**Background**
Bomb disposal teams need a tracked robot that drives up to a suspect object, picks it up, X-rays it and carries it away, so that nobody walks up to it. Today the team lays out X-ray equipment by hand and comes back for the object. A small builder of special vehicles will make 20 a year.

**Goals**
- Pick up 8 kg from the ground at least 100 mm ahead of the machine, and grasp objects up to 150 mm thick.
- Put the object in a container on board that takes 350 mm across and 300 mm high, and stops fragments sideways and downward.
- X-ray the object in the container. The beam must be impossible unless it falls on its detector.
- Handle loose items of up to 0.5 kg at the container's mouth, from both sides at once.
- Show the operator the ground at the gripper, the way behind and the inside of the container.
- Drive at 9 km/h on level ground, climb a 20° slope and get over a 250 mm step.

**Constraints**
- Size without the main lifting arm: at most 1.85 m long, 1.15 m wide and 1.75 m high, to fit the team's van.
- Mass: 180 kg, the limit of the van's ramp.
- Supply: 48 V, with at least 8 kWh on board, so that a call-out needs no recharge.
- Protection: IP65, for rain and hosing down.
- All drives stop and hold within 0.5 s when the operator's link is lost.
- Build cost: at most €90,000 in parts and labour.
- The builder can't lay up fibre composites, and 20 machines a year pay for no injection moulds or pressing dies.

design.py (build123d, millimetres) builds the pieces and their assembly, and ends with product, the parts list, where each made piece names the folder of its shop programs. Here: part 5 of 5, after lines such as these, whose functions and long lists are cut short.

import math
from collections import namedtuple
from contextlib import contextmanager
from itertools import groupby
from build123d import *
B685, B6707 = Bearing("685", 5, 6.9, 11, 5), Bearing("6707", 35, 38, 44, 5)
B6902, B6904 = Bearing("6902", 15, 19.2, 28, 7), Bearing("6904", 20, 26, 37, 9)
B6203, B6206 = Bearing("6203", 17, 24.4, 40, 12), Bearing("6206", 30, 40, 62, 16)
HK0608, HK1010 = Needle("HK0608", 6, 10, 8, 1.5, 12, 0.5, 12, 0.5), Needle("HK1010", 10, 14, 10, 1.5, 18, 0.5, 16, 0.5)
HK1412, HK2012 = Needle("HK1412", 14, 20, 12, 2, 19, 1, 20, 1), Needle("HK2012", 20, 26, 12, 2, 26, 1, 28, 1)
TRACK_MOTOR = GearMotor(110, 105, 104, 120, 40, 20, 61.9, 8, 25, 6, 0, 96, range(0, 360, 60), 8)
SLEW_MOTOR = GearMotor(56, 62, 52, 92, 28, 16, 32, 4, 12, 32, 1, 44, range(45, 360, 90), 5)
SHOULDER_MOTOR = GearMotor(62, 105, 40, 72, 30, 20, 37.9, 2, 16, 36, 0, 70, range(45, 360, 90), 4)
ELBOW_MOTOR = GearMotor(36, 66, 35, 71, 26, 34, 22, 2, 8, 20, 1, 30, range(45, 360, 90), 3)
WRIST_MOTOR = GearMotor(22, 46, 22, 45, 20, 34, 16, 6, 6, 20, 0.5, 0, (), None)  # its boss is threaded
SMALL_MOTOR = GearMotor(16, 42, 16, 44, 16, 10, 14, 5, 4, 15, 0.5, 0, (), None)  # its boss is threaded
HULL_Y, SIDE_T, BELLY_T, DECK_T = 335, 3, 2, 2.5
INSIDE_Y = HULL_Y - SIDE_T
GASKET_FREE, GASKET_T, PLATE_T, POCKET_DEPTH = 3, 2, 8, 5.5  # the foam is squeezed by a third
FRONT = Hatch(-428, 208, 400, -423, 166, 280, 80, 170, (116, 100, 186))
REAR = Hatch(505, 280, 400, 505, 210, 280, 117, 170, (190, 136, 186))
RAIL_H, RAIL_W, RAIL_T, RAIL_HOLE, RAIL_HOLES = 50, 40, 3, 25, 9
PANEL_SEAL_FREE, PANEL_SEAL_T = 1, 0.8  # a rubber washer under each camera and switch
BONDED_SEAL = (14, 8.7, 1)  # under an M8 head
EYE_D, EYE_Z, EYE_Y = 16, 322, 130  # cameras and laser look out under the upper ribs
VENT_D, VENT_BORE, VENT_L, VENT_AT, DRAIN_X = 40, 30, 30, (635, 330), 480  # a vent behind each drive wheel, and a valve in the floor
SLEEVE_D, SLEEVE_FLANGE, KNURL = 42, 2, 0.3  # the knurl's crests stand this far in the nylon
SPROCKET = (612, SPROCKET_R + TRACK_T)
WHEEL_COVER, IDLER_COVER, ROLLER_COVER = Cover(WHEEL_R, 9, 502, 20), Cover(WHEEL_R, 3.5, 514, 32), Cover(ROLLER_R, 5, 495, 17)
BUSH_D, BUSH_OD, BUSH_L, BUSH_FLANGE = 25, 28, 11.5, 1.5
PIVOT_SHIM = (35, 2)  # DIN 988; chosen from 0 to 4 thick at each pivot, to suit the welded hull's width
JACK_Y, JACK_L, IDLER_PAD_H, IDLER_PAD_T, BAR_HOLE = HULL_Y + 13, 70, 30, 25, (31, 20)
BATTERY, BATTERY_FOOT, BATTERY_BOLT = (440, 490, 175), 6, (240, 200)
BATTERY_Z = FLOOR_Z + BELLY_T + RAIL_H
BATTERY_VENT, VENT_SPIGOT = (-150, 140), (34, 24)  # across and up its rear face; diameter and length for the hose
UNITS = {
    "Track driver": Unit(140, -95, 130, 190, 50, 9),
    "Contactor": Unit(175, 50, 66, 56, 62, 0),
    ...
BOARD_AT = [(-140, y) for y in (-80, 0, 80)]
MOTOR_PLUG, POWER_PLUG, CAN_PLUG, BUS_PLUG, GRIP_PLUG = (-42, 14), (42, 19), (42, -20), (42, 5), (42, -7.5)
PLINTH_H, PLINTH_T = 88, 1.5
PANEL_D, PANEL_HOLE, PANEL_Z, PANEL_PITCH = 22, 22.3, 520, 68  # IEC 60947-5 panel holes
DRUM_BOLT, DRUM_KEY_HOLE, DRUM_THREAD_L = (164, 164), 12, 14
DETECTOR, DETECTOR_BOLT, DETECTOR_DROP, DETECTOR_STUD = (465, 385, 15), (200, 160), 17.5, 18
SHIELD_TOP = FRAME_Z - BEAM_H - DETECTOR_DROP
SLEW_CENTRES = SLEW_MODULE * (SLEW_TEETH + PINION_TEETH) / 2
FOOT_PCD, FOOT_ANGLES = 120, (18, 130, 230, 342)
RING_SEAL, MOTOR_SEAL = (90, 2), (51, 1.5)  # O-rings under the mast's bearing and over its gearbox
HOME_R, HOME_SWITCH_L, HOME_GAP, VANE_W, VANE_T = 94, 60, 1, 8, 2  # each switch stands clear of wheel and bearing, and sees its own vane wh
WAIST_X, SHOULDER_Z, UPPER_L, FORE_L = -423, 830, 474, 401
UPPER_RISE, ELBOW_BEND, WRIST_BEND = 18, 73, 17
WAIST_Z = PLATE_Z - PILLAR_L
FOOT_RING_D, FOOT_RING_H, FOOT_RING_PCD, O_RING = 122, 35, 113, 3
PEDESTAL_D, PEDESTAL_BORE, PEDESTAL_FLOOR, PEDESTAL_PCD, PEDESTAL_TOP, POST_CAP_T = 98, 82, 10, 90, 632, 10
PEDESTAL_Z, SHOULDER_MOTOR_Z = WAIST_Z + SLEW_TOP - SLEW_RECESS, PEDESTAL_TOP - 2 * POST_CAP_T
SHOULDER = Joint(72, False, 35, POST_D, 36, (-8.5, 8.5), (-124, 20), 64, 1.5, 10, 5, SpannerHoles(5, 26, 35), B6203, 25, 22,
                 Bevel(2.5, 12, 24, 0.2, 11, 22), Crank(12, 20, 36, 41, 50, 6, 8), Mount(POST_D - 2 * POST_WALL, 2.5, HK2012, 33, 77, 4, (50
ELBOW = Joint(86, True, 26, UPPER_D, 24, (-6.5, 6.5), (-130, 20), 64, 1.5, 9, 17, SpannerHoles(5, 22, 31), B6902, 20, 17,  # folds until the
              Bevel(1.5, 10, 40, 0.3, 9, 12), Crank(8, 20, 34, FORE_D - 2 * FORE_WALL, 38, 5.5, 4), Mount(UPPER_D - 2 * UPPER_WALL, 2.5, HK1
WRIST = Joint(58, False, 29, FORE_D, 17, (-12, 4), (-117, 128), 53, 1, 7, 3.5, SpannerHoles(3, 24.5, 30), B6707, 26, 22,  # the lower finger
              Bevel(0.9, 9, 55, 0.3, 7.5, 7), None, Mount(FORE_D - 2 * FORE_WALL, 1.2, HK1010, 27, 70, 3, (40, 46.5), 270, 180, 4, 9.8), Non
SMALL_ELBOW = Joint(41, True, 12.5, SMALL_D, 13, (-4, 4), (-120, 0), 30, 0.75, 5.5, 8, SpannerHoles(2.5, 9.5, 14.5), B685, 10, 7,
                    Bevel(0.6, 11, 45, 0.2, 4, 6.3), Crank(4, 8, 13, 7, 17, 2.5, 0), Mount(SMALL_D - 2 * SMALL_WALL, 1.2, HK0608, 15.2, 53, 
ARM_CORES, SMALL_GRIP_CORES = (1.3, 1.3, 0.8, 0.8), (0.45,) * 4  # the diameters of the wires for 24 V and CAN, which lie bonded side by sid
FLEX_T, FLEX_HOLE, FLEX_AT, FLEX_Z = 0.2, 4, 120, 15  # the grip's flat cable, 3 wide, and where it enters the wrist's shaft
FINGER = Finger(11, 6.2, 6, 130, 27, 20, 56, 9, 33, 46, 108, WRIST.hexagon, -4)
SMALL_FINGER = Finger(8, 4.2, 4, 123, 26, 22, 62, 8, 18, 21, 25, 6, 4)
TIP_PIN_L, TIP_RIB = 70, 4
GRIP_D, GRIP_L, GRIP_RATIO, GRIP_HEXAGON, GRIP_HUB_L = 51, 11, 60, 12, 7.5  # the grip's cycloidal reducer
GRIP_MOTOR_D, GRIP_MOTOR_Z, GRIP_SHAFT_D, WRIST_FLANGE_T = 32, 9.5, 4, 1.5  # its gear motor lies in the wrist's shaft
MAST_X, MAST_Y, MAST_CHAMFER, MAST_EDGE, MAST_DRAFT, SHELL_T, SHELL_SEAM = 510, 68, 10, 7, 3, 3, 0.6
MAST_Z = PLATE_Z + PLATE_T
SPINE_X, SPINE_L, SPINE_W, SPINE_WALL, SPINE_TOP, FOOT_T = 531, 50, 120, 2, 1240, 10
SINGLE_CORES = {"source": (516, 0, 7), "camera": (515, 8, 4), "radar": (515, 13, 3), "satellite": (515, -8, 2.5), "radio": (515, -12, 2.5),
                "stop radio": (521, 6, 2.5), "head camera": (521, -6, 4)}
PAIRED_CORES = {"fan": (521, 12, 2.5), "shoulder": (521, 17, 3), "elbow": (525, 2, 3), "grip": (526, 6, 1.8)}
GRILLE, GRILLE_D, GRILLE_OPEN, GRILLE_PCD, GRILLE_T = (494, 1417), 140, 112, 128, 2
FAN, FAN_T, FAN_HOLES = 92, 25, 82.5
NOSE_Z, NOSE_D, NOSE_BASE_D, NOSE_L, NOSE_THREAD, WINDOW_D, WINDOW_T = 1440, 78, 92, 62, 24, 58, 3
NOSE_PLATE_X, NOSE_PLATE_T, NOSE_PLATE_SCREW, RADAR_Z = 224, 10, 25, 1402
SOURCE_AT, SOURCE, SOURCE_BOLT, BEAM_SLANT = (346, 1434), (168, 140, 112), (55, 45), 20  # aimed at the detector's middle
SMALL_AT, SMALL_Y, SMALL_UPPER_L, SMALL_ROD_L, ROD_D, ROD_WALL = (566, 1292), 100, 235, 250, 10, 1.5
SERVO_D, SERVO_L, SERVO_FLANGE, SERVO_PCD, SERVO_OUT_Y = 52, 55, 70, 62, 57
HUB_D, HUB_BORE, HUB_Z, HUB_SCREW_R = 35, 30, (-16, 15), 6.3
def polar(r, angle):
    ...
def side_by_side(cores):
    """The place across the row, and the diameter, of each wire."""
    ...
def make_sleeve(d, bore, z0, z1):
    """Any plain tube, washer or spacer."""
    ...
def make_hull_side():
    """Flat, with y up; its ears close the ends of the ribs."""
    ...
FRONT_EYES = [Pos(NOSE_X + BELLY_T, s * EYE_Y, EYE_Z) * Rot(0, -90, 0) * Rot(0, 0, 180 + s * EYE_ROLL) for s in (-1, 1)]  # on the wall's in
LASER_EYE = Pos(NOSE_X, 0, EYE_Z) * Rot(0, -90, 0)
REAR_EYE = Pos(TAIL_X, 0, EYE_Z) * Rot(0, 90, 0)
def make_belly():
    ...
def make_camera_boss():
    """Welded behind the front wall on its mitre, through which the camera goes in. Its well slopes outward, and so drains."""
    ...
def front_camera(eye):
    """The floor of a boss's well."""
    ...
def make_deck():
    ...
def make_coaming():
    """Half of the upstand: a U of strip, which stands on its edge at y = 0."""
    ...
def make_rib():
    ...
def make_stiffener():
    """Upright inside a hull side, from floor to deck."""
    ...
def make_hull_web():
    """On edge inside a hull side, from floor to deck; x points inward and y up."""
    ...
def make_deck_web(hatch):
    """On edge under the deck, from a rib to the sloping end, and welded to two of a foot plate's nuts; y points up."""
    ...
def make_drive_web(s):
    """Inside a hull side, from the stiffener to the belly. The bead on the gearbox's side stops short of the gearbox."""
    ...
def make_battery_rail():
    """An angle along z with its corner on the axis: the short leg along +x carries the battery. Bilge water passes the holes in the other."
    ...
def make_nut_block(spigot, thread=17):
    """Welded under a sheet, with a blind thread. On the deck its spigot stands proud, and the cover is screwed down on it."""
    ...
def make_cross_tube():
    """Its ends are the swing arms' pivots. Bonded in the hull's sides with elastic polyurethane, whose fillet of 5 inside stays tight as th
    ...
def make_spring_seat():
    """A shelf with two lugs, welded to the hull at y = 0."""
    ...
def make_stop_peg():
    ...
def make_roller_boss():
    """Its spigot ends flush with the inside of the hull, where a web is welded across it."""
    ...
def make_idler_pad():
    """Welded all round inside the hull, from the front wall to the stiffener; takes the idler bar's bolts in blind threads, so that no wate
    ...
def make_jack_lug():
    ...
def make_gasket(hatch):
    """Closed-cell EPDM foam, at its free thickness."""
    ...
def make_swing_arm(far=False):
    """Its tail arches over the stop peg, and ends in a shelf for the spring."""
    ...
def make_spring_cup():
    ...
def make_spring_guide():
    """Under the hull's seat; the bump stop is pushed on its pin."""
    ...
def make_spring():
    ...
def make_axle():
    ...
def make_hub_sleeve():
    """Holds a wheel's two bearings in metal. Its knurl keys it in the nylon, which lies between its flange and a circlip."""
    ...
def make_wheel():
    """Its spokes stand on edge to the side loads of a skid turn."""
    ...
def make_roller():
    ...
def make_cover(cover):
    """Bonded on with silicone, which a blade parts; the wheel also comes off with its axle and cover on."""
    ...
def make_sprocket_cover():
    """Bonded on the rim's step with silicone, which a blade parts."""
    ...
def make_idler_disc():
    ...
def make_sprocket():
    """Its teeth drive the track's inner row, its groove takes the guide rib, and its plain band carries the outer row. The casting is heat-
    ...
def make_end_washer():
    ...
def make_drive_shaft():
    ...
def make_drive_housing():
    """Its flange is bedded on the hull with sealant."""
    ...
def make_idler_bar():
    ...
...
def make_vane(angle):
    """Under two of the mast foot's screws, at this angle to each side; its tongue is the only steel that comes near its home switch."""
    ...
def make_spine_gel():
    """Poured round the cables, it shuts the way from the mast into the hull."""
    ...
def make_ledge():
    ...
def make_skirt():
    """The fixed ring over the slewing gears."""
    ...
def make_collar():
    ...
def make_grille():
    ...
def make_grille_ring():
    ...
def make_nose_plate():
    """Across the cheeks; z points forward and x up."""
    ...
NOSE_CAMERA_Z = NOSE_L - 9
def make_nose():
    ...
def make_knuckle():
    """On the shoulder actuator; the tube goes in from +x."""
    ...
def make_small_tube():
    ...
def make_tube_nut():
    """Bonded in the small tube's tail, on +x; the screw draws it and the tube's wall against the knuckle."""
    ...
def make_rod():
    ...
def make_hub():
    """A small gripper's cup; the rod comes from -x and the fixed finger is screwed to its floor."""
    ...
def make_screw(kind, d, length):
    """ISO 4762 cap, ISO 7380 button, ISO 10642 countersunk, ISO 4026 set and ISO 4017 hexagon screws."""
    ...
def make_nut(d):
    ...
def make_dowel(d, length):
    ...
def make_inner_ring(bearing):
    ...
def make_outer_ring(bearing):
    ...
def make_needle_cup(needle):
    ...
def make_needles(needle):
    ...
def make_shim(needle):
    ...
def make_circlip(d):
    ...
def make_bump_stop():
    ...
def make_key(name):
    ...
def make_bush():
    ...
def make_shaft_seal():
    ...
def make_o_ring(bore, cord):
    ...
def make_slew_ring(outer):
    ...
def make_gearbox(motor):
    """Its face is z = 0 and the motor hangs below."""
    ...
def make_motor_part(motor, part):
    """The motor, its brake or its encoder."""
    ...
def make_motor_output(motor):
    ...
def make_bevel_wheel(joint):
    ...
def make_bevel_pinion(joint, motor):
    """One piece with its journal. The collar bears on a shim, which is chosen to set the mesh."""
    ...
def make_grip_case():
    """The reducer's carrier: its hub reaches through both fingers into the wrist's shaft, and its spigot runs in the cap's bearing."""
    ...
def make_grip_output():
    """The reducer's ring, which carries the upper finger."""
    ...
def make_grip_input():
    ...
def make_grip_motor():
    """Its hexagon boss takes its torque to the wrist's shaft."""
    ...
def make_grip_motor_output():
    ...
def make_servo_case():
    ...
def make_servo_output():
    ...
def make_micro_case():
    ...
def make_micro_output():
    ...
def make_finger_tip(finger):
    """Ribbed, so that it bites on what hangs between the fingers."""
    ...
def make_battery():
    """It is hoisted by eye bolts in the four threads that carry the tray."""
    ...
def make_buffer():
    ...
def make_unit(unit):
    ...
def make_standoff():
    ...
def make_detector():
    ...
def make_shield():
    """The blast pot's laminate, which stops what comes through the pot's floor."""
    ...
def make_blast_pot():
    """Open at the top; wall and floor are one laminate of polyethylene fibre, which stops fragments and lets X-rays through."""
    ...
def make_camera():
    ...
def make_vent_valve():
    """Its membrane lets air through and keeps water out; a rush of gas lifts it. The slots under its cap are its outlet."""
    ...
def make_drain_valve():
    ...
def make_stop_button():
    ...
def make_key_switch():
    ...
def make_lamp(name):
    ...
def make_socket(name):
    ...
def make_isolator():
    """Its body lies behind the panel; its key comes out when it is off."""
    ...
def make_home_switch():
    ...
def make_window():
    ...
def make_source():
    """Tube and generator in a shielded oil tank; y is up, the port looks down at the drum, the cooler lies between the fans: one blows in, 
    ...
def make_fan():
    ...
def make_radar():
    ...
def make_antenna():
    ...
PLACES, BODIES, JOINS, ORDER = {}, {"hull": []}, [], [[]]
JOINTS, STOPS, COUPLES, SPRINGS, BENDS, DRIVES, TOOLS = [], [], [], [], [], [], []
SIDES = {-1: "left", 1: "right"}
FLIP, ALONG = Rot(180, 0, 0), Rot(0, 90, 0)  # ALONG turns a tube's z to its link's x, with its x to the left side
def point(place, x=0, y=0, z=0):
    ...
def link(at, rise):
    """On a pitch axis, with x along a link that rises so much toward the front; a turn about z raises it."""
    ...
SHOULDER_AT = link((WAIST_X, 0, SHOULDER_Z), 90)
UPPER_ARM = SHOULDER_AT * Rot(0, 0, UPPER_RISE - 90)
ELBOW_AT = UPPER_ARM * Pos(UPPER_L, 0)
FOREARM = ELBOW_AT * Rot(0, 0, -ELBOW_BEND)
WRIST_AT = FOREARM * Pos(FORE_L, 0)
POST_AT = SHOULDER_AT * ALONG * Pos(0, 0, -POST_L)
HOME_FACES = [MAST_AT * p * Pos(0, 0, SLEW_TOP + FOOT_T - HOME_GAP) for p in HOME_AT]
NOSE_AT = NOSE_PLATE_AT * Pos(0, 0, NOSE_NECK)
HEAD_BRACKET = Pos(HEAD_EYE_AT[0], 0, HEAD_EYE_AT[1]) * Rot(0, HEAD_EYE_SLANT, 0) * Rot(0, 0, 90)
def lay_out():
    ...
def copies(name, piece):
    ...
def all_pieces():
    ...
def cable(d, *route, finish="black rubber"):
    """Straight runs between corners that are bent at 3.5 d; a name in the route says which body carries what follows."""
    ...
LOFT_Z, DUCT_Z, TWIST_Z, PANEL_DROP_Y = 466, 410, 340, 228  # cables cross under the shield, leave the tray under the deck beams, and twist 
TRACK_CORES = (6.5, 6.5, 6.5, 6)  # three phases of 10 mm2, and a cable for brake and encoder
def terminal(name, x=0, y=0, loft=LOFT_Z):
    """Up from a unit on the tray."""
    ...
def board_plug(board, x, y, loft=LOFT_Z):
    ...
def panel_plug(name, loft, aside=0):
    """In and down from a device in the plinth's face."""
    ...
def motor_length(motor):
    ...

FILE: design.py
def supply_cables():
    pole = lambda y, out: [(BATTERY[0] / 2 + 14, y, BATTERY_Z + BATTERY[2] - 40), (BATTERY[0] / 2 + out, y, BATTERY_Z + BATTERY[2] - 40), (BATTERY[0] / 2 + out, y, LOFT_Z)]
    link_up = lambda d, a, b, finish="black rubber": cable(d, *a, *b[::-1], finish=finish)
    low, detector = LOFT_Z - 16, SHIELD_TOP + DETECTOR[2] / 2
    wires = [
        link_up(8, pole(170, 44), panel_plug("Isolator", LOFT_Z, 11), "red rubber"),
        link_up(8, panel_plug("Isolator", LOFT_Z, -11), terminal("Fuse block", 30), "red rubber"),
        link_up(8, terminal("Fuse block", -30, -18), terminal("Contactor", 22, -12), "red rubber"),
        link_up(8, terminal("Contactor", -22, 12), terminal("Track driver", 1, 70), "red rubber"),
        link_up(8, pole(115, 44), terminal("Track driver", 1, 40)),
        link_up(5, terminal("Fuse block", -30, 0, low), terminal("Converter", 1, 40, low), "red rubber"),
        link_up(5, terminal("Track driver", -1, 80, low), terminal("Converter", 1, -60, low)),
        link_up(5, panel_plug("Charging socket", LOFT_Z, -4), terminal("Fuse block", -30, 18), "red rubber"),
        link_up(5, panel_plug("Charging socket", low, 4), [*pole(126, 34)[:2], (BATTERY[0] / 2 + 34, 126, low)]),
        link_up(4, terminal("Branch fuses", 35, -10), terminal("Safety receiver", -20, 35)),
        link_up(4, terminal("Safety receiver", 20, 45), terminal("Safety relay", -38, 14)),
        link_up(3, terminal("Safety receiver", 0, -45), terminal("Computer", -1, 45)),
        link_up(3, panel_plug("Tether socket", LOFT_Z, 4), terminal("Safety receiver", -20, 45)),
        link_up(6, terminal("Converter", -1, 65), terminal("Branch fuses", 35, 10)),
        link_up(8, terminal("Branch fuses", 0, 0), terminal("Safety relay", -38)),
        link_up(4, panel_plug("Tether socket", low, -4), terminal("Radio switch", -40, 25, low), "blue rubber"),
        link_up(3, terminal("Safety relay", 38), terminal("Contactor", 24, 20)),
        link_up(4, terminal("Safety relay", -28, 0, low), terminal("X-ray controller", 40, 20, low)),
        link_up(4, terminal("Converter", -1, -70), terminal("Computer", -1, 60)),
        link_up(4, terminal("Converter", -1, -55, low), terminal("Radio switch", 40, 25, low)),
        link_up(4, terminal("Computer", -1, -30), terminal("Radio switch", 40, -20), "blue rubber"),
        link_up(4, terminal("X-ray controller", -40, -20), terminal("Radio switch", 25, 25), "blue rubber"),
        link_up(3, terminal("Computer", 1, 30), terminal("Track driver", -1, -40), "purple rubber"),
        link_up(3, terminal("Computer", -1, 30), board_plug(0, *CAN_PLUG), "purple rubber"),
        link_up(4, terminal("X-ray controller", 40, -20, low), [(DETECTOR[0] / 2, 0, detector), (256, 0, detector), (256, 0, low)]),
    ]
    wires += [link_up(4, panel_plug(name, low), terminal("Safety relay", 10 * k, 0, low)) for k, name in enumerate(("Warning lamp", "Stop button", "Key switch"))]
    wires += [link_up(4, panel_plug(name, low), terminal("X-ray controller", 10 * k - 40, 20, low)) for k, name in enumerate(("X-ray key", "Beam lamp"))]
    for k in range(len(BOARD_AT)):
        wires.append(link_up(4, terminal("Safety relay", -20 + 4 * k, 6, LOFT_Z - 8), board_plug(k, *POWER_PLUG, LOFT_Z - 8), "red rubber"))
        if k:
            wires.append(link_up(3, board_plug(k - 1, *CAN_PLUG, DUCT_Z), board_plug(k, *CAN_PLUG, DUCT_Z), "purple rubber"))
    for s in SIDES:
        for aside, d in side_by_side(TRACK_CORES):
            start, tail = terminal("Track driver", 1, aside - 30 + 30 * s), (SPROCKET[0], s * (INSIDE_Y - motor_length(TRACK_MOTOR)), SPROCKET[1] + aside)
            wires.append(cable(d, *start, (250, start[0][1], LOFT_Z), (290, start[0][1], 380), (400, s * 10, tail[2]), (tail[0], s * 10, tail[2]), tail))
    spigot, valve = (BATTERY[0] / 2 + VENT_SPIGOT[1], BATTERY_VENT[0], BATTERY_Z + BATTERY_VENT[1]), (VENT_AT[0], VENT_L - HULL_Y - PANEL_SEAL_T, VENT_AT[1])
    wires.append(cable(VENT_SPIGOT[0] + 4, spigot, (valve[0], spigot[1], valve[2]), valve))  # a hose takes the battery's gas to the left vent; the right one vents the hull
    for k, eye in enumerate((front_camera(FRONT_EYES[0]), LASER_EYE, front_camera(FRONT_EYES[1]), REAR_EYE)):
        start, tail = terminal("Radio switch", -40 + 12 * k, -22, DUCT_Z + 14), point(eye, z=PANEL_SEAL_T - 45)
        over = [(-250, start[0][1], DUCT_Z + 14), (-540, -180, 380)] if tail[0] < 0 else [(start[0][0], -228, DUCT_Z + 14), (540, -228, DUCT_Z + 14)]
        wires.append(cable(4, *start, *over, point(eye, z=-80), tail, finish="blue rubber"))
    return wires


def motor_tail(joint, motor, link_length):
    """Along a link, where its gear motor ends."""
    return link_length - joint.mount.back - motor_length(motor)


def coil_r(joint):
    """Where the wires begin to wind, inside the rim of a joint's cap."""
    return joint.thread / 2 - 4.5


def past_motor(tube, joint, motor, length, aside, d):
    """Out of a gear motor's tail, back along its side and the mount's flat, and into the housing."""
    mount, tail = joint.mount, motor_tail(joint, motor, length)
    r = max(motor.d / 2, mount.d / 2 - mount.flat) + 0.6 * d
    coil = length - math.sqrt(coil_r(joint) ** 2 - polar(r, mount.turn)[1] ** 2)
    return [point(tube * Rot(0, 0, mount.turn), x, aside, z) for x, z in ((0.4 * r, tail), (0.4 * r, tail - 10), (r, tail - 10), (r, coil))]


def spiral(frame, radii, angles, z):
    """A coil about a joint's axis, from the outside inward."""
    steps = round((angles[0] - angles[1]) / 30)
    return [point(frame, *polar(*(a + (b - a) * k / steps for a, b in (radii, angles))), z) for k in range(steps + 1)]


def through_joint(joint, frame, bend, body, cores, aside, end):
    """Like a clock spring behind the cable drum's disc, through its spout, in at the side of the crank and out along its plug."""
    (disc, wall), hole, mouth, crank = joint.drum, drum_sizes(joint)[1], duct_mouth(joint), frame * Rot(0, 0, bend)
    z, spout = -disc - wall - sum(cores) / 2 - 1 + aside, -(disc + joint.crank.thick / 2) / 2
    coil = spiral(frame, (coil_r(joint), hole), (150 - 0.7 * joint.mount.turn, bend - 330), z)
    return [*coil, body, *(point(crank, x, aside, z) for x, z in ((hole, z), (hole, spout), (mouth, spout), (mouth, 0), (end, 0)))]

def arm_cables():
    """A round cable to each motor in the waist. A ribbon of four wires runs on from drive to drive: up the post, through the cranks and past the elbow's motor.

    It twists freely under the waist and winds on a drum in shoulder and elbow. A flat cable goes on past the wrist's motor, and winds on the wrist's shaft."""
    # Their contacts are pushed into the plugs after threading; a PTFE sleeve lines each hole in a crank or housing, and isn't drawn
    below, shoulder_tail = 250, SHOULDER_MOTOR_Z - motor_length(SHOULDER_MOTOR)
    leave = lambda side: [*board_plug(1, MOTOR_PLUG[0], side * MOTOR_PLUG[1], DUCT_Z), (-260, BOARD_AT[1][1] + side * MOTOR_PLUG[1], DUCT_Z)]
    slew_tail = (WAIST_X, SLEW_CENTRES, WAIST_Z - PLATE_T - motor_length(SLEW_MOTOR))
    wires = [cable(5, *leave(1), (-300, 58, 205), (WAIST_X, SLEW_CENTRES, 205), slew_tail),
             cable(5, *leave(-1), (-330, -14, below), (WAIST_X, 0, below), "waist", (WAIST_X, 0, shoulder_tail))]
    for y, d in side_by_side(ARM_CORES):
        start = terminal("Safety relay", y - 6, -12, LOFT_Z - 16) if d == max(ARM_CORES) else board_plug(2, CAN_PLUG[0], CAN_PLUG[1] + y, LOFT_Z - 16)
        post = [point(POST_AT, x, y, z) for x, z in ((22.5, shoulder_tail - 10 - SHOULDER_MOTOR_Z), (22.5, -116), (35, -111), (35, SLOT_CABLE_Z), (15.4, SLOT_CABLE_Z),
                                                         (15.4, POST_L - 100), (16.5, POST_L - 85), (16.5, POST_L - 36), (20.4, POST_L - 30))]
        wires.append(cable(d, *start, (-230, y - 40, LOFT_Z - 16), (-330, y - 40, below), point(POST_AT, 5, y, below - SHOULDER_MOTOR_Z), "waist", *post,
                           *through_joint(SHOULDER, SHOULDER_AT, UPPER_RISE - 90, "upper arm", ARM_CORES, y, motor_tail(ELBOW, ELBOW_MOTOR, UPPER_L))))
        wires.append(cable(d, "upper arm", *past_motor(UPPER_ARM * ALONG, ELBOW, ELBOW_MOTOR, UPPER_L, -y, d),
                           *through_joint(ELBOW, ELBOW_AT, -ELBOW_BEND, "forearm", ARM_CORES, y, motor_tail(WRIST, WRIST_MOTOR, FORE_L))))
    hole, cup = FLEX_AT - FINGER.spread - WRIST_BEND, journal_sizes(WRIST)[1]
    return wires + [cable(FLEX_T, "forearm", *past_motor(FOREARM * ALONG, WRIST, WRIST_MOTOR, FORE_L, 0, FLEX_T), *spiral(WRIST_AT, (GRIP_D / 2 - 1, cup + 1.5), (150, hole - 700), FLEX_Z),
                          "hand", *(point(WRIST_AT, *polar(r, hole), FLEX_Z) for r in (cup + 1, GRIP_MOTOR_D / 2)), finish="orange plastic")]


def mast_cables():
    """They climb through the slewing ring and the spine, ahead of the ties."""
    def climb(core, start, s=1, top=SPINE_TOP + 25):
        x, y, d = (SINGLE_CORES | PAIRED_CORES)[core]
        return [d, *start, (250, start[0][1], LOFT_Z), (285, s * y, TWIST_Z), (x, s * y, TWIST_Z), "mast", (x, s * y, MAST_Z + 20), (x, s * y, top)]

    def under_source(core, s=1):
        return [(*SINGLE_CORES[core][:2], 1345), (440, s * 42, 1354), (248 if s > 0 else 256, s * 42, 1354)]

    slew_tail = (MAST_X, SLEW_CENTRES, MAST_Z - PLATE_T - motor_length(SLEW_MOTOR))
    home, front_home = (point(face, z=-HOME_SWITCH_L) for face in HOME_FACES)
    to_antenna = lambda y: [(552, y, 1370), (548, y, 1462), (450, y, 1511), (SOURCE_AT[0] + math.sqrt(24**2 - y**2), y, 1511)]
    wires = [
        cable(5, *board_plug(2, MOTOR_PLUG[0], MOTOR_PLUG[1]), (250, 200, LOFT_Z), (290, 200, 380), (420, SLEW_CENTRES, 245), (*slew_tail[:2], 245), slew_tail),
        cable(3, *terminal("X-ray controller", 20, -20), (250, -30, LOFT_Z), (290, home[1], 400), (*home[:2], 400), home),
        cable(3, *terminal("X-ray controller", 30, -10), (250, -20, LOFT_Z), (290, front_home[1], 415), (*front_home[:2], 415), front_home),
        cable(*climb("source", terminal("X-ray controller", 20, 20), top=1372), (SOURCE_AT[0] + SOURCE[0] / 2, 0, 1372)),
        cable(*climb("camera", terminal("Radio switch", 10, 25)), *under_source("camera"), (248, 0, NOSE_Z), point(NOSE_AT, z=NOSE_CAMERA_Z - 45), finish="blue rubber"),
        cable(*climb("head camera", terminal("Radio switch", -5, 25)), *under_source("head camera", -1), (252, -42, 1425), (252, -8, 1425), point(HEAD_BRACKET, z=53), point(HEAD_BRACKET, z=45), finish="blue rubber"),
        cable(*climb("radar", terminal("Computer", 1, 55)), *under_source("radar"), (219, 20, 1372), (219, 20, RADAR_Z - 17)),
        cable(*climb("satellite", terminal("Computer", 1, 10), top=1335), *to_antenna(3)),
        cable(*climb("radio", terminal("Radio switch", 25, -5), top=1335), *to_antenna(-3)),
        cable(*climb("stop radio", terminal("Safety receiver", 20, -45), top=1335), *to_antenna(9)),
    ]
    for s, side in SIDES.items():
        shoulder, name = link((SMALL_AT[0], s * SMALL_Y, SMALL_AT[1]), 0), f"{side} small"
        elbow = shoulder * Pos(SMALL_UPPER_L, 0)
        board, tube, tail = 1 + s, shoulder * ALONG, motor_tail(SMALL_ELBOW, SMALL_MOTOR, SMALL_UPPER_L)
        into_arm = lambda z: [(526, -2 * s, SMALL_AT[1] + z + 2 * s), (SMALL_AT[0], -2 * s, SMALL_AT[1] + z), (SMALL_AT[0], s * 30, SMALL_AT[1] + z),
                              f"{name} arm", point(shoulder, 0, z), point(shoulder, tail, z)]
        wires += [
            cable(*climb("fan", terminal("X-ray controller", 10 * s, 0), s), (GRILLE[0], s * 47, 1340), (GRILLE[0], s * 47, GRILLE[1] - FAN / 2)),
            cable(*climb("shoulder", board_plug(board, *BUS_PLUG), s, SPINE_TOP + 8), (524, s * 25, SMALL_AT[1]), (SMALL_AT[0] - SERVO_D / 2, s * 25, SMALL_AT[1])),
            cable(*climb("elbow", board_plug(board, MOTOR_PLUG[0], -MOTOR_PLUG[1]), s), *into_arm(-1)),
            cable(*climb("grip", board_plug(board, *GRIP_PLUG), s), *into_arm(1.5)),  # its jacket ends at a clip on the elbow motor's tail
        ]
        for y, d in side_by_side(SMALL_GRIP_CORES):
            wires.append(cable(d, f"{name} arm", *past_motor(tube, SMALL_ELBOW, SMALL_MOTOR, SMALL_UPPER_L, y, d),
                               *through_joint(SMALL_ELBOW, elbow, -90, f"{name} forearm", SMALL_GRIP_CORES, y, SMALL_ROD_L - HUB_BORE / 2)))
    return wires


if __name__ == "__main__":
    lay_out()
    assembly = Compound(children=[
        *copies("Belly", make_belly()),  # Belly
        *copies("Camera boss", make_camera_boss()),  # Camera boss
        *copies("Battery rail", make_battery_rail()),  # Battery rail
        *copies("Nut block", make_nut_block(RAIL_T)),  # Nut block
        *copies("Deck", make_deck()),  # Deck
        *copies("Deck nut", make_nut_block(DECK_T + GASKET_T)),  # Deck nut
        *copies("Coaming", make_coaming()),  # Coaming
        *copies("Rib", make_rib()),  # Rib
        *copies("Hull side", make_hull_side()),  # Hull side
        *copies("Stop peg", make_stop_peg()),  # Stop peg
        *copies("Roller boss", make_roller_boss()),  # Roller boss
        *copies("Spring seat", make_spring_seat()),  # Spring seat
        *copies("Idler pad", make_idler_pad()),  # Idler pad
        *copies("Stiffener", make_stiffener()),  # Stiffener
        *copies("Hull web", make_hull_web()),  # Hull web
        *copies("Front deck web", make_deck_web(FRONT)),  # Front deck web
        *copies("Rear deck web", make_deck_web(REAR)),  # Rear deck web
        *copies("Lower drive web", make_drive_web(-1)),  # Lower drive web
        *copies("Upper drive web", make_drive_web(1)),  # Upper drive web
        *copies("Jack lug", make_jack_lug()),  # Jack lug
        *copies("Cross tube", make_cross_tube()),  # Cross tube
        *copies("Drive housing", make_drive_housing()),  # Drive housing
        *copies("Drive shaft", make_drive_shaft()),  # Drive shaft
        *copies("Drive wheel", make_sprocket()),  # Drive wheel
        *copies("End washer", make_end_washer()),  # End washer
        *copies("Drive wheel cover", make_sprocket_cover()),  # Drive wheel cover
        *copies("Idler bar", make_idler_bar()),  # Idler bar
        *copies("Spring cup", make_spring_cup()),  # Spring cup
        *copies("Spring guide", make_spring_guide()),  # Spring guide
        *copies("Swing arm", make_swing_arm()),  # Swing arm
        *copies("Right swing arm", make_swing_arm(far=True)),  # Right swing arm
        *copies("Spring", make_spring()),  # Spring
        *copies("Axle", make_axle()),  # Axle
        *copies("Wheel", make_wheel()),  # Wheel
        *copies("Hub sleeve", make_hub_sleeve()),  # Hub sleeve
        *copies("Wheel cover", make_cover(WHEEL_COVER)),  # Wheel cover
        *copies("Idler disc", make_idler_disc()),  # Idler disc
        *copies("Idler cover", make_cover(IDLER_COVER)),  # Idler cover
        *copies("Return roller", make_roller()),  # Return roller
        *copies("Roller cover", make_cover(ROLLER_COVER)),  # Roller cover
        *copies("Tray", make_tray()),  # Tray
        *copies("Driver board", make_driver_board()),  # Driver board
        *copies("Middle gasket", make_middle_gasket()),  # Middle gasket
        *copies("Plinth post", make_plinth_post()),  # Plinth post
        *copies("Plinth", make_plinth()),  # Plinth
        *copies("Drum nut", make_nut_block(PLINTH_T, DRUM_THREAD_L)),  # Drum nut
        *copies("Frame beam", make_frame_beam()),  # Frame beam
        *copies("Frame header", make_frame_header()),  # Frame header
        *copies("Frame brace", make_frame_brace()),  # Frame brace
        *copies("Frame foot", make_frame_foot()),  # Frame foot
        *copies("Plinth flange", make_plinth_flange()),  # Plinth flange
        *copies("Detector spacer", make_detector_spacer()),  # Detector spacer
        *copies("Drum", make_drum()),  # Drum
        *copies("Floor pad", make_floor_pad()),  # Floor pad
        *copies("Pad spacer", make_pad_spacer()),  # Pad spacer
        *copies("Lid", make_lid()),  # Lid
        *copies("Front gasket", make_gasket(FRONT)),  # Front gasket
        *copies("Waist base", make_waist_base()),  # Waist base
        *copies("Slewing pinion", make_slew_pinion()),  # Slewing pinion
        *copies("Slewing wheel", make_slew_wheel()),  # Slewing wheel
        *copies("Pedestal", make_pedestal()),  # Pedestal
        *copies("Pillar", make_pillar()),  # Pillar
        *copies("Arm plate", make_arm_plate()),  # Arm plate
        *copies("Foot ring", make_foot_ring()),  # Foot ring
        *copies("Post cap", make_post_cap()),  # Post cap
        *copies("Post dam", make_post_plug(POST_DAM_T)),  # Post dam
        *copies("Post", make_post()),  # Post
        *copies("Shoulder housing", make_housing(SHOULDER)),  # Shoulder housing
        *copies("Post shaft", make_post_shaft()),  # Post shaft
        *copies("Post bush", make_mount(SHOULDER, SHOULDER_MOTOR)),  # Post bush
        *copies("Shoulder crank", make_crank(SHOULDER, screw=4)),  # Shoulder crank
        *copies("Shoulder shaft", make_joint_shaft(SHOULDER)),  # Shoulder shaft
        *copies("Shoulder cable drum", make_cable_drum(SHOULDER)),  # Shoulder cable drum
        *copies("Shoulder cap", make_cap(SHOULDER)),  # Shoulder cap
        *copies("Upper tube", make_upper_tube()),  # Upper tube
        *copies("Elbow housing", make_housing(ELBOW)),  # Elbow housing
        *copies("Elbow motor mount", make_mount(ELBOW, ELBOW_MOTOR)),  # Elbow motor mount
        *copies("Elbow crank", make_crank(ELBOW, screw=4)),  # Elbow crank
        *copies("Elbow shaft", make_joint_shaft(ELBOW)),  # Elbow shaft
        *copies("Elbow cable drum", make_cable_drum(ELBOW)),  # Elbow cable drum
        *copies("Elbow cap", make_cap(ELBOW)),  # Elbow cap
        *copies("Forearm", make_forearm()),  # Forearm
        *copies("Wrist housing", make_housing(WRIST)),  # Wrist housing
        *copies("Wrist motor mount", make_mount(WRIST, WRIST_MOTOR)),  # Wrist motor mount
        *copies("Small motor mount", make_mount(SMALL_ELBOW, SMALL_MOTOR)),  # Small motor mount
        *copies("Finger root", make_finger_root()),  # Finger root
        *copies("Palm pad", make_palm_pad()),  # Palm pad
        *copies("Finger", make_finger(FINGER)),  # Finger
        *copies("Wrist shaft", make_wrist_shaft()),  # Wrist shaft
        *copies("Wrist cap", make_cap(WRIST)),  # Wrist cap
        *copies("Rear gasket", make_gasket(REAR)),  # Rear gasket
        *copies("Mast plate", make_mast_plate()),  # Mast plate
        *copies("Mast foot", make_mast_foot()),  # Mast foot
        *copies("Spine dam", make_spine_dam()),  # Spine dam
        *copies("Vane", make_vane(FOOT_ANGLES[0])),  # Vane
        *copies("Front vane", make_vane(180 - FOOT_ANGLES[1])),  # Front vane
        *copies("Spine", make_spine()),  # Spine
        *copies("Ledge", make_ledge()),  # Ledge
        *copies("Skirt", make_skirt()),  # Skirt
        *copies("Collar", make_collar()),  # Collar
        *copies("Tie", make_tie()),  # Tie
        *copies("Left cheek", make_cheek()),  # Left cheek
        *copies("Knuckle", make_knuckle()),  # Knuckle
        *copies("Camera bracket", make_camera_bracket()),  # Camera bracket
        *copies("Nose plate", make_nose_plate()),  # Nose plate
        *copies("Right cheek", make_cheek(far=True)),  # Right cheek
        *copies("Left shell", make_shell()),  # Left shell
        *copies("Grille", make_grille()),  # Grille
        *copies("Grille ring", make_grille_ring()),  # Grille ring
        *copies("Right shell", make_shell(far=True)),  # Right shell
        *copies("Nose", make_nose()),  # Nose
        *copies("Small tube", make_small_tube()),  # Small tube
        *copies("Tube nut", make_tube_nut()),  # Tube nut
        *copies("Small elbow housing", make_housing(SMALL_ELBOW)),  # Small elbow housing
        *copies("Small elbow crank", make_crank(SMALL_ELBOW)),  # Small elbow crank
        *copies("Small elbow shaft", make_joint_shaft(SMALL_ELBOW)),  # Small elbow shaft
        *copies("Small elbow cable drum", make_cable_drum(SMALL_ELBOW)),  # Small elbow cable drum
        *copies("Small elbow cap", make_cap(SMALL_ELBOW)),  # Small elbow cap
        *copies("Hub", make_hub()),  # Hub
        *copies("Rod", make_rod()),  # Rod
        *copies("Small finger root", make_small_finger_root()),  # Small finger root
        *copies("Small finger", make_finger(SMALL_FINGER)),  # Small finger
        *copies("Panel seal 16", make_sleeve(20, EYE_D, 0, PANEL_SEAL_FREE)),  # Panel seal 16
        *copies("Camera", make_camera()),  # Camera
        *copies("Panel nut M16", make_nut(16)),  # Panel nut M16
        *copies("Laser ranger", make_camera()),  # Laser ranger
        *copies("Drain valve", make_drain_valve()),  # Drain valve
        *copies("Panel seal 40", make_sleeve(VENT_D + 10, VENT_D, 0, PANEL_SEAL_FREE)),  # Panel seal 40
        *copies("Vent valve", make_vent_valve()),  # Vent valve
        *copies("Panel nut M40", make_nut(VENT_D)),  # Panel nut M40
        *copies("Track gearbox", make_gearbox(TRACK_MOTOR)),  # Track gearbox
        *copies("Track motor", make_motor_part(TRACK_MOTOR, "motor")),  # Track motor
        *copies("Track brake", make_motor_part(TRACK_MOTOR, "brake")),  # Track brake
        *copies("Track encoder", make_motor_part(TRACK_MOTOR, "encoder")),  # Track encoder
        *copies("Track output", make_motor_output(TRACK_MOTOR)),  # Track output
        *copies("Inner ring 6206", make_inner_ring(B6206)),  # Inner ring 6206
        *copies("Outer ring 6206", make_outer_ring(B6206)),  # Outer ring 6206
        *copies("Shaft seal", make_shaft_seal()),  # Shaft seal
        *copies("Key", make_key("Key")),  # Key
        *copies("Wheel key", make_key("Wheel key")),  # Wheel key
        *copies("Bush", make_bush()),  # Bush
        *copies("Circlip 25", make_circlip(25)),  # Circlip 25
        *copies("Circlip 20", make_circlip(20)),  # Circlip 20
        *copies("Circlip 42", make_circlip(SLEEVE_D)),  # Circlip 42
        *copies("Shim 25", make_sleeve(PIVOT_SHIM[0], BUSH_D + 0.1, 0, PIVOT_SHIM[1])),  # Shim 25
        *copies("Bump stop", make_bump_stop()),  # Bump stop
        *copies("Track", make_track()),  # Track
        *copies("Battery", make_battery()),  # Battery
        *copies("Buffer", make_buffer()),  # Buffer
        *copies("Track driver", make_unit(UNITS["Track driver"])),  # Track driver
        *copies("Contactor", make_unit(UNITS["Contactor"])),  # Contactor
        *copies("Fuse block", make_unit(UNITS["Fuse block"])),  # Fuse block
        *copies("Safety relay", make_unit(UNITS["Safety relay"])),  # Safety relay
        *copies("Converter", make_unit(UNITS["Converter"])),  # Converter
        *copies("Computer", make_unit(UNITS["Computer"])),  # Computer
        *copies("Radio switch", make_unit(UNITS["Radio switch"])),  # Radio switch
        *copies("X-ray controller", make_unit(UNITS["X-ray controller"])),  # X-ray controller
        *copies("Branch fuses", make_unit(UNITS["Branch fuses"])),  # Branch fuses
        *copies("Safety receiver", make_unit(UNITS["Safety receiver"])),  # Safety receiver
        *copies("Standoff", make_standoff()),  # Standoff
        *copies("Panel seal 22", make_sleeve(29, PANEL_D, 0, PANEL_SEAL_FREE)),  # Panel seal 22
        *copies("Stop button", make_stop_button()),  # Stop button
        *copies("Panel nut M22", make_nut(22)),  # Panel nut M22
        *copies("Key switch", make_key_switch()),  # Key switch
        *copies("X-ray key", make_key_switch()),  # X-ray key
        *copies("Warning lamp", make_lamp("Warning lamp")),  # Warning lamp
        *copies("Beam lamp", make_lamp("Beam lamp")),  # Beam lamp
        *copies("Isolator", make_isolator()),  # Isolator
        *copies("Charging socket", make_socket("Charging socket")),  # Charging socket
        *copies("Tether socket", make_socket("Tether socket")),  # Tether socket
        *copies("Corner sealant", make_corner_sealant()),  # Corner sealant
        *copies("Bonded seal M8", make_sleeve(*BONDED_SEAL[:2], 0, BONDED_SEAL[2])),  # Bonded seal M8
        *copies("Blast pot", make_blast_pot()),  # Blast pot
        *copies("Detector", make_detector()),  # Detector
        *copies("Battery shield", make_shield()),  # Battery shield
        *copies("Large washer M8", make_sleeve(24, 8.4, 0, 2)),  # Large washer M8
        *copies("Slewing ring outer", make_slew_ring(outer=True)),  # Slewing ring outer
        *copies("Slewing ring inner", make_slew_ring(outer=False)),  # Slewing ring inner
        *copies("Slewing gearbox", make_gearbox(SLEW_MOTOR)),  # Slewing gearbox
        *copies("Slewing motor", make_motor_part(SLEW_MOTOR, "motor")),  # Slewing motor
        *copies("Slewing brake", make_motor_part(SLEW_MOTOR, "brake")),  # Slewing brake
        *copies("Slewing encoder", make_motor_part(SLEW_MOTOR, "encoder")),  # Slewing encoder
        *copies("Slewing output", make_motor_output(SLEW_MOTOR)),  # Slewing output
        *copies("O-ring", make_o_ring(PEDESTAL_D - 0.12 * O_RING, O_RING)),  # O-ring
        *copies("Ring seal", make_o_ring(*RING_SEAL)),  # Ring seal
        *copies("Motor seal", make_o_ring(*MOTOR_SEAL)),  # Motor seal
        *copies("Home switch", make_home_switch()),  # Home switch
        *copies("Shoulder gearbox", make_gearbox(SHOULDER_MOTOR)),  # Shoulder gearbox
        *copies("Shoulder motor", make_motor_part(SHOULDER_MOTOR, "motor")),  # Shoulder motor
        *copies("Shoulder brake", make_motor_part(SHOULDER_MOTOR, "brake")),  # Shoulder brake
        *copies("Shoulder encoder", make_motor_part(SHOULDER_MOTOR, "encoder")),  # Shoulder encoder
        *copies("Shoulder output", make_motor_output(SHOULDER_MOTOR)),  # Shoulder output
        *copies("Spring pin 6x26", make_sleeve(6, 3.6, 0, 26)),  # Spring pin 6x26
        *copies("Shoulder pinion", make_bevel_pinion(SHOULDER, SHOULDER_MOTOR)),  # Shoulder pinion
        *copies("Post gel", make_post_plug(POST_DAM_X[1] - POST_DAM_X[0] - POST_DAM_T)),  # Post gel
        *copies("Shoulder wheel", make_bevel_wheel(SHOULDER)),  # Shoulder wheel
        *copies("Elbow gearbox", make_gearbox(ELBOW_MOTOR)),  # Elbow gearbox
        *copies("Elbow motor", make_motor_part(ELBOW_MOTOR, "motor")),  # Elbow motor
        *copies("Elbow brake", make_motor_part(ELBOW_MOTOR, "brake")),  # Elbow brake
        *copies("Elbow encoder", make_motor_part(ELBOW_MOTOR, "encoder")),  # Elbow encoder
        *copies("Elbow output", make_motor_output(ELBOW_MOTOR)),  # Elbow output
        *copies("Elbow pinion", make_bevel_pinion(ELBOW, ELBOW_MOTOR)),  # Elbow pinion
        *copies("Elbow wheel", make_bevel_wheel(ELBOW)),  # Elbow wheel
        *copies("Small gearbox", make_gearbox(SMALL_MOTOR)),  # Small gearbox
        *copies("Small motor", make_motor_part(SMALL_MOTOR, "motor")),  # Small motor
        *copies("Small brake", make_motor_part(SMALL_MOTOR, "brake")),  # Small brake
        *copies("Small encoder", make_motor_part(SMALL_MOTOR, "encoder")),  # Small encoder
        *copies("Small output", make_motor_output(SMALL_MOTOR)),  # Small output
        *copies("Wrist gearbox", make_gearbox(WRIST_MOTOR)),  # Wrist gearbox
        *copies("Wrist motor", make_motor_part(WRIST_MOTOR, "motor")),  # Wrist motor
        *copies("Wrist brake", make_motor_part(WRIST_MOTOR, "brake")),  # Wrist brake
        *copies("Wrist encoder", make_motor_part(WRIST_MOTOR, "encoder")),  # Wrist encoder
        *copies("Wrist output", make_motor_output(WRIST_MOTOR)),  # Wrist output
        *copies("Wrist pinion", make_bevel_pinion(WRIST, WRIST_MOTOR)),  # Wrist pinion
        *copies("Finger tip", make_finger_tip(FINGER)),  # Finger tip
        *copies("Tip pin", make_dowel(FINGER.pin, TIP_PIN_L)),  # Tip pin
        *copies("Wrist wheel", make_bevel_wheel(WRIST)),  # Wrist wheel
        *copies("Grip case", make_grip_case()),  # Grip case
        *copies("Grip output", make_grip_output()),  # Grip output
        *copies("Grip input", make_grip_input()),  # Grip input
        *copies("Grip motor", make_grip_motor()),  # Grip motor
        *copies("Grip motor output", make_grip_motor_output()),  # Grip motor output
        *copies("Spine gel", make_spine_gel()),  # Spine gel
        *copies("Fan", make_fan()),  # Fan
        *copies("Shoulder actuator", make_servo_case()),  # Shoulder actuator
        *copies("Shoulder actuator output", make_servo_output()),  # Shoulder actuator output
        *copies("X-ray source", make_source()),  # X-ray source
        *copies("Antenna", make_antenna()),  # Antenna
        *copies("Radar", make_radar()),  # Radar
        *copies("Window", make_window()),  # Window
        *copies("Small elbow pinion", make_bevel_pinion(SMALL_ELBOW, SMALL_MOTOR)),  # Small elbow pinion
        *copies("Small elbow wheel", make_bevel_wheel(SMALL_ELBOW)),  # Small elbow wheel
        *copies("Shoulder seal", make_slot_seal(SHOULDER, UPPER_RISE - 90, UPPER_RISE - 90)),  # Shoulder seal
        *copies("Elbow seal", make_slot_seal(ELBOW, -ELBOW_BEND, -ELBOW_BEND)),  # Elbow seal
        *copies("Wrist seal", make_slot_seal(WRIST, FINGER.spread - WRIST_BEND, -FINGER.spread - WRIST_BEND)),  # Wrist seal
        *copies("Small elbow seal", make_slot_seal(SMALL_ELBOW, -90, -90)),  # Small elbow seal
        *copies("Cup HK0608", make_needle_cup(HK0608)),  # Cup HK0608
        *copies("Needles HK0608", make_needles(HK0608)),  # Needles HK0608
        *copies("Shim 6", make_shim(HK0608)),  # Shim 6
        *copies("Cup HK1010", make_needle_cup(HK1010)),  # Cup HK1010
        *copies("Needles HK1010", make_needles(HK1010)),  # Needles HK1010
        *copies("Shim 10", make_shim(HK1010)),  # Shim 10
        *copies("Cup HK1412", make_needle_cup(HK1412)),  # Cup HK1412
        *copies("Needles HK1412", make_needles(HK1412)),  # Needles HK1412
        *copies("Shim 14", make_shim(HK1412)),  # Shim 14
        *copies("Cup HK2012", make_needle_cup(HK2012)),  # Cup HK2012
        *copies("Needles HK2012", make_needles(HK2012)),  # Needles HK2012
        *copies("Shim 20", make_shim(HK2012)),  # Shim 20
        *copies("Small finger tip", make_finger_tip(SMALL_FINGER)),  # Small finger tip
        *copies("Micro actuator", make_micro_case()),  # Micro actuator

        *copies("Micro actuator output", make_micro_output()),  # Micro actuator output
        *copies("Button screw M3x12", make_screw("button", 3, 12)),  # Button screw M3x12
        *copies("Button screw M3x6", make_screw("button", 3, 6)),  # Button screw M3x6
        *copies("Button screw M4x10", make_screw("button", 4, 10)),  # Button screw M4x10
        *copies("Button screw M4x20", make_screw("button", 4, 20)),  # Button screw M4x20
        *copies("Button screw M4x6", make_screw("button", 4, 6)),  # Button screw M4x6
        *copies("Button screw M4x8", make_screw("button", 4, 8)),  # Button screw M4x8
        *copies("Button screw M5x10", make_screw("button", 5, 10)),  # Button screw M5x10
        *copies("Cap screw M3x10", make_screw("cap", 3, 10)),  # Cap screw M3x10
        *copies("Cap screw M3x16", make_screw("cap", 3, 16)),  # Cap screw M3x16
        *copies("Cap screw M3x30", make_screw("cap", 3, 30)),  # Cap screw M3x30
        *copies("Cap screw M4x12", make_screw("cap", 4, 12)),  # Cap screw M4x12
        *copies("Cap screw M4x16", make_screw("cap", 4, 16)),  # Cap screw M4x16
        *copies("Cap screw M4x8", make_screw("cap", 4, 8)),  # Cap screw M4x8
        *copies("Cap screw M5x16", make_screw("cap", 5, 16)),  # Cap screw M5x16
        *copies("Cap screw M5x20", make_screw("cap", 5, 20)),  # Cap screw M5x20
        *copies("Cap screw M5x35", make_screw("cap", 5, 35)),  # Cap screw M5x35
        *copies("Cap screw M6x20", make_screw("cap", 6, 20)),  # Cap screw M6x20
        *copies("Cap screw M8x16", make_screw("cap", 8, 16)),  # Cap screw M8x16
        *copies("Cap screw M8x20", make_screw("cap", 8, 20)),  # Cap screw M8x20
        *copies("Cap screw M8x25", make_screw("cap", 8, 25)),  # Cap screw M8x25
        *copies("Cap screw M8x50", make_screw("cap", 8, 50)),  # Cap screw M8x50
        *copies("Countersunk screw M2.5x10", make_screw("sunk", 2.5, 10)),  # Countersunk screw M2.5x10
        *copies("Countersunk screw M3x12", make_screw("sunk", 3, 12)),  # Countersunk screw M3x12
        *copies("Countersunk screw M4x12", make_screw("sunk", 4, 12)),  # Countersunk screw M4x12
        *copies("Countersunk screw M4x16", make_screw("sunk", 4, 16)),  # Countersunk screw M4x16
        *copies("Countersunk screw M5x16", make_screw("sunk", 5, 16)),  # Countersunk screw M5x16
        *copies("Deck screw M8x12", make_screw("button", 8, 12)),  # Deck screw M8x12
        *copies("Deck screw M8x16", make_screw("button", 8, 16)),  # Deck screw M8x16
        *copies("Deck screw M8x20", make_screw("button", 8, 20)),  # Deck screw M8x20
        *copies("Dowel 4x70", make_dowel(4, 70)),  # Dowel 4x70
        *copies("Dowel 6x16", make_dowel(6, 16)),  # Dowel 6x16
        *copies("Dowel 6x18", make_dowel(6, 18)),  # Dowel 6x18
        *copies("Dowel 6x50", make_dowel(6, 50)),  # Dowel 6x50
        *copies("Dowel 8x26", make_dowel(8, 26)),  # Dowel 8x26
        *copies("Hexagon bolt M10x25", make_screw("hexagon", 10, 25)),  # Hexagon bolt M10x25
        *copies("Hexagon bolt M10x45", make_screw("hexagon", 10, 45)),  # Hexagon bolt M10x45
        *copies("Hexagon bolt M10x70", make_screw("hexagon", 10, JACK_L)),  # Hexagon bolt M10x70
        *copies("Inner ring 6904", make_inner_ring(B6904)),  # Inner ring 6904
        *copies("Inner ring 6203", make_inner_ring(B6203)),  # Inner ring 6203
        *copies("Inner ring 685", make_inner_ring(B685)),  # Inner ring 685
        *copies("Inner ring 6902", make_inner_ring(B6902)),  # Inner ring 6902
        *copies("Inner ring 6707", make_inner_ring(B6707)),  # Inner ring 6707
        *copies("Nut M10", make_nut(10)),  # Nut M10
        *copies("Nut M3", make_nut(3)),  # Nut M3
        *copies("Nut M6", make_nut(6)),  # Nut M6
        *copies("Nut M8", make_nut(8)),  # Nut M8
        *copies("Outer ring 6904", make_outer_ring(B6904)),  # Outer ring 6904
        *copies("Outer ring 6203", make_outer_ring(B6203)),  # Outer ring 6203
        *copies("Outer ring 685", make_outer_ring(B685)),  # Outer ring 685
        *copies("Outer ring 6902", make_outer_ring(B6902)),  # Outer ring 6902
        *copies("Outer ring 6707", make_outer_ring(B6707)),  # Outer ring 6707
        *copies("Set screw M3x3", make_screw("set", 3, 3)),  # Set screw M3x3
        *copies("Set screw M6x8", make_screw("set", 6, 8)),  # Set screw M6x8
        *copies("Washer M10", make_sleeve(20, 10.5, 0, 2)),  # Washer M10
        *copies("Washer M6", make_sleeve(12, 6.4, 0, 1.6)),  # Washer M6
        *copies("Washer M8", make_sleeve(16, 8.4, 0, 1.6)),  # Washer M8
    ])

    product = {
        "name": "Tracked EOD robot with X-ray",
        "yearly": 20,
        "pieces": all_pieces(),
        "bodies": BODIES,
        "joins": JOINS,
        "joints": JOINTS,  # the wrist pitches and has no roll
        "stops": STOPS,
        "couples": COUPLES,
        "springs": SPRINGS,
        "bends": BENDS,
        "drives": DRIVES,
        "tools": TOOLS,  # the grip closes at its peak torque and its brake holds it: 130 N on each ribbed tip, which at a friction of 0.3 just holds a hanging 8 kg, with no reserve
        "carries": [{"on": ["Floor pad-1"], "newtons": 80}],
        # 48 V from the battery through the isolator to the fuse block. Its 125 A fuse feeds the contactor and the track driver (2 x 80 A),
        #   25 A the converter, 30 A the charging socket, whose return goes straight to the battery's minus pole. Each track motor has three phase wires of 10 mm2 and a cable for brake and encoder.
        # The key switch's first contact turns the converter on, through the safety relay's cable.
        # 24 V, 25 A, from the converter through the branch fuses and the safety relay's six contacts: the contactor's coil (2 A),
        #   the X-ray controller (10 A), and with 7.5 A each the main arm's wires and three driver boards.
        #   The stop button, the safety receiver (two channels each, in series) and the key's second contact open the relay: all drives and the source drop out
        #   and the brakes close; the grips keep their load. The relay's signal output lights the warning lamp.
        #   The safety receiver has a 2 A fuse ahead of the relay and an antenna lead of its own. It opens on the operator's stop button, by radio or through the tether,
        #   and when that link or the computer's heartbeat is lost for 0.1 s.
        #   Each board has two bridges, each with current sensing, a brake output that a fault shuts, and clock and data for an encoder:
        #   board 1 the left small elbow and a spare, 2 shoulder and waist, 3 the right small elbow and the mast.
        #   A switch sets each bridge's limit: 1.2 A for the 16 mm motors, 5 A for the others.
        #   Boards 1 and 3 pass 24 V and CAN on to the small shoulders (3 A fuse) and the small grips (0.5 A fuse).
        #   Elbow and wrist have their drives built in, on two wires of 0.5 mm2 and a CAN pair. The wrist's has a second channel of 1 A for the grip:
        #   phases, brake and Hall sensors are the ten tracks of a flat cable.
        #   The absolute encoders keep each axis's place and turn without power; the small elbows find theirs against the ends of their slots.
        #   The X-ray controller feeds the source (6.3 A), its two fans and the detector. Its interlock has two channels, each through one contact of the X-ray key and one of the mast's two home switches.
        # 12 V, 8 A, from the converter: the computer (radar, the antenna's satellite lead, CAN)
        #   and the radio switch (five cameras, laser ranger, the antenna's radio lead, the tether socket).
        "cables": supply_cables() + arm_cables() + mast_cables(),
        # Cables are threaded as each link goes on, before its caps are closed and the gel is poured; the order leaves them out
        "order": ORDER[0],
        "rolls": {"along": [-1, 0, 0], "wheels": [["left track", "Drive wheel-1"], ["right track", "Drive wheel-2"]]},
        "show": [
            {"move": {"roll": 400}, "seconds": 1},
            {"move": {"shoulder": -46, "elbow": 11, "wrist": 17, "grip": 20}, "seconds": 1},
            {"move": {"grip": -18}, "seconds": 0.4},
            {"move": {"shoulder": 77, "elbow": -7, "wrist": -68}, "seconds": 1.2},
            {"move": {"waist": 180, "left small shoulder": -25, "right small shoulder": -25}, "seconds": 1.4},
            {"move": {"mast": 25, "left small elbow": -20, "right small elbow": -20, "left small grip": 25, "right small grip": 25}, "seconds": 0.6},
            {"move": {"mast": 0, "grip": 10}, "seconds": 0.6},
        ],
        "spec": {"grams": 180000, "volts": 48, "ip": 65, "loads": [{"on": "Finger-1", "newtons": 80, "way": [0, 0, -1]}]},
    }
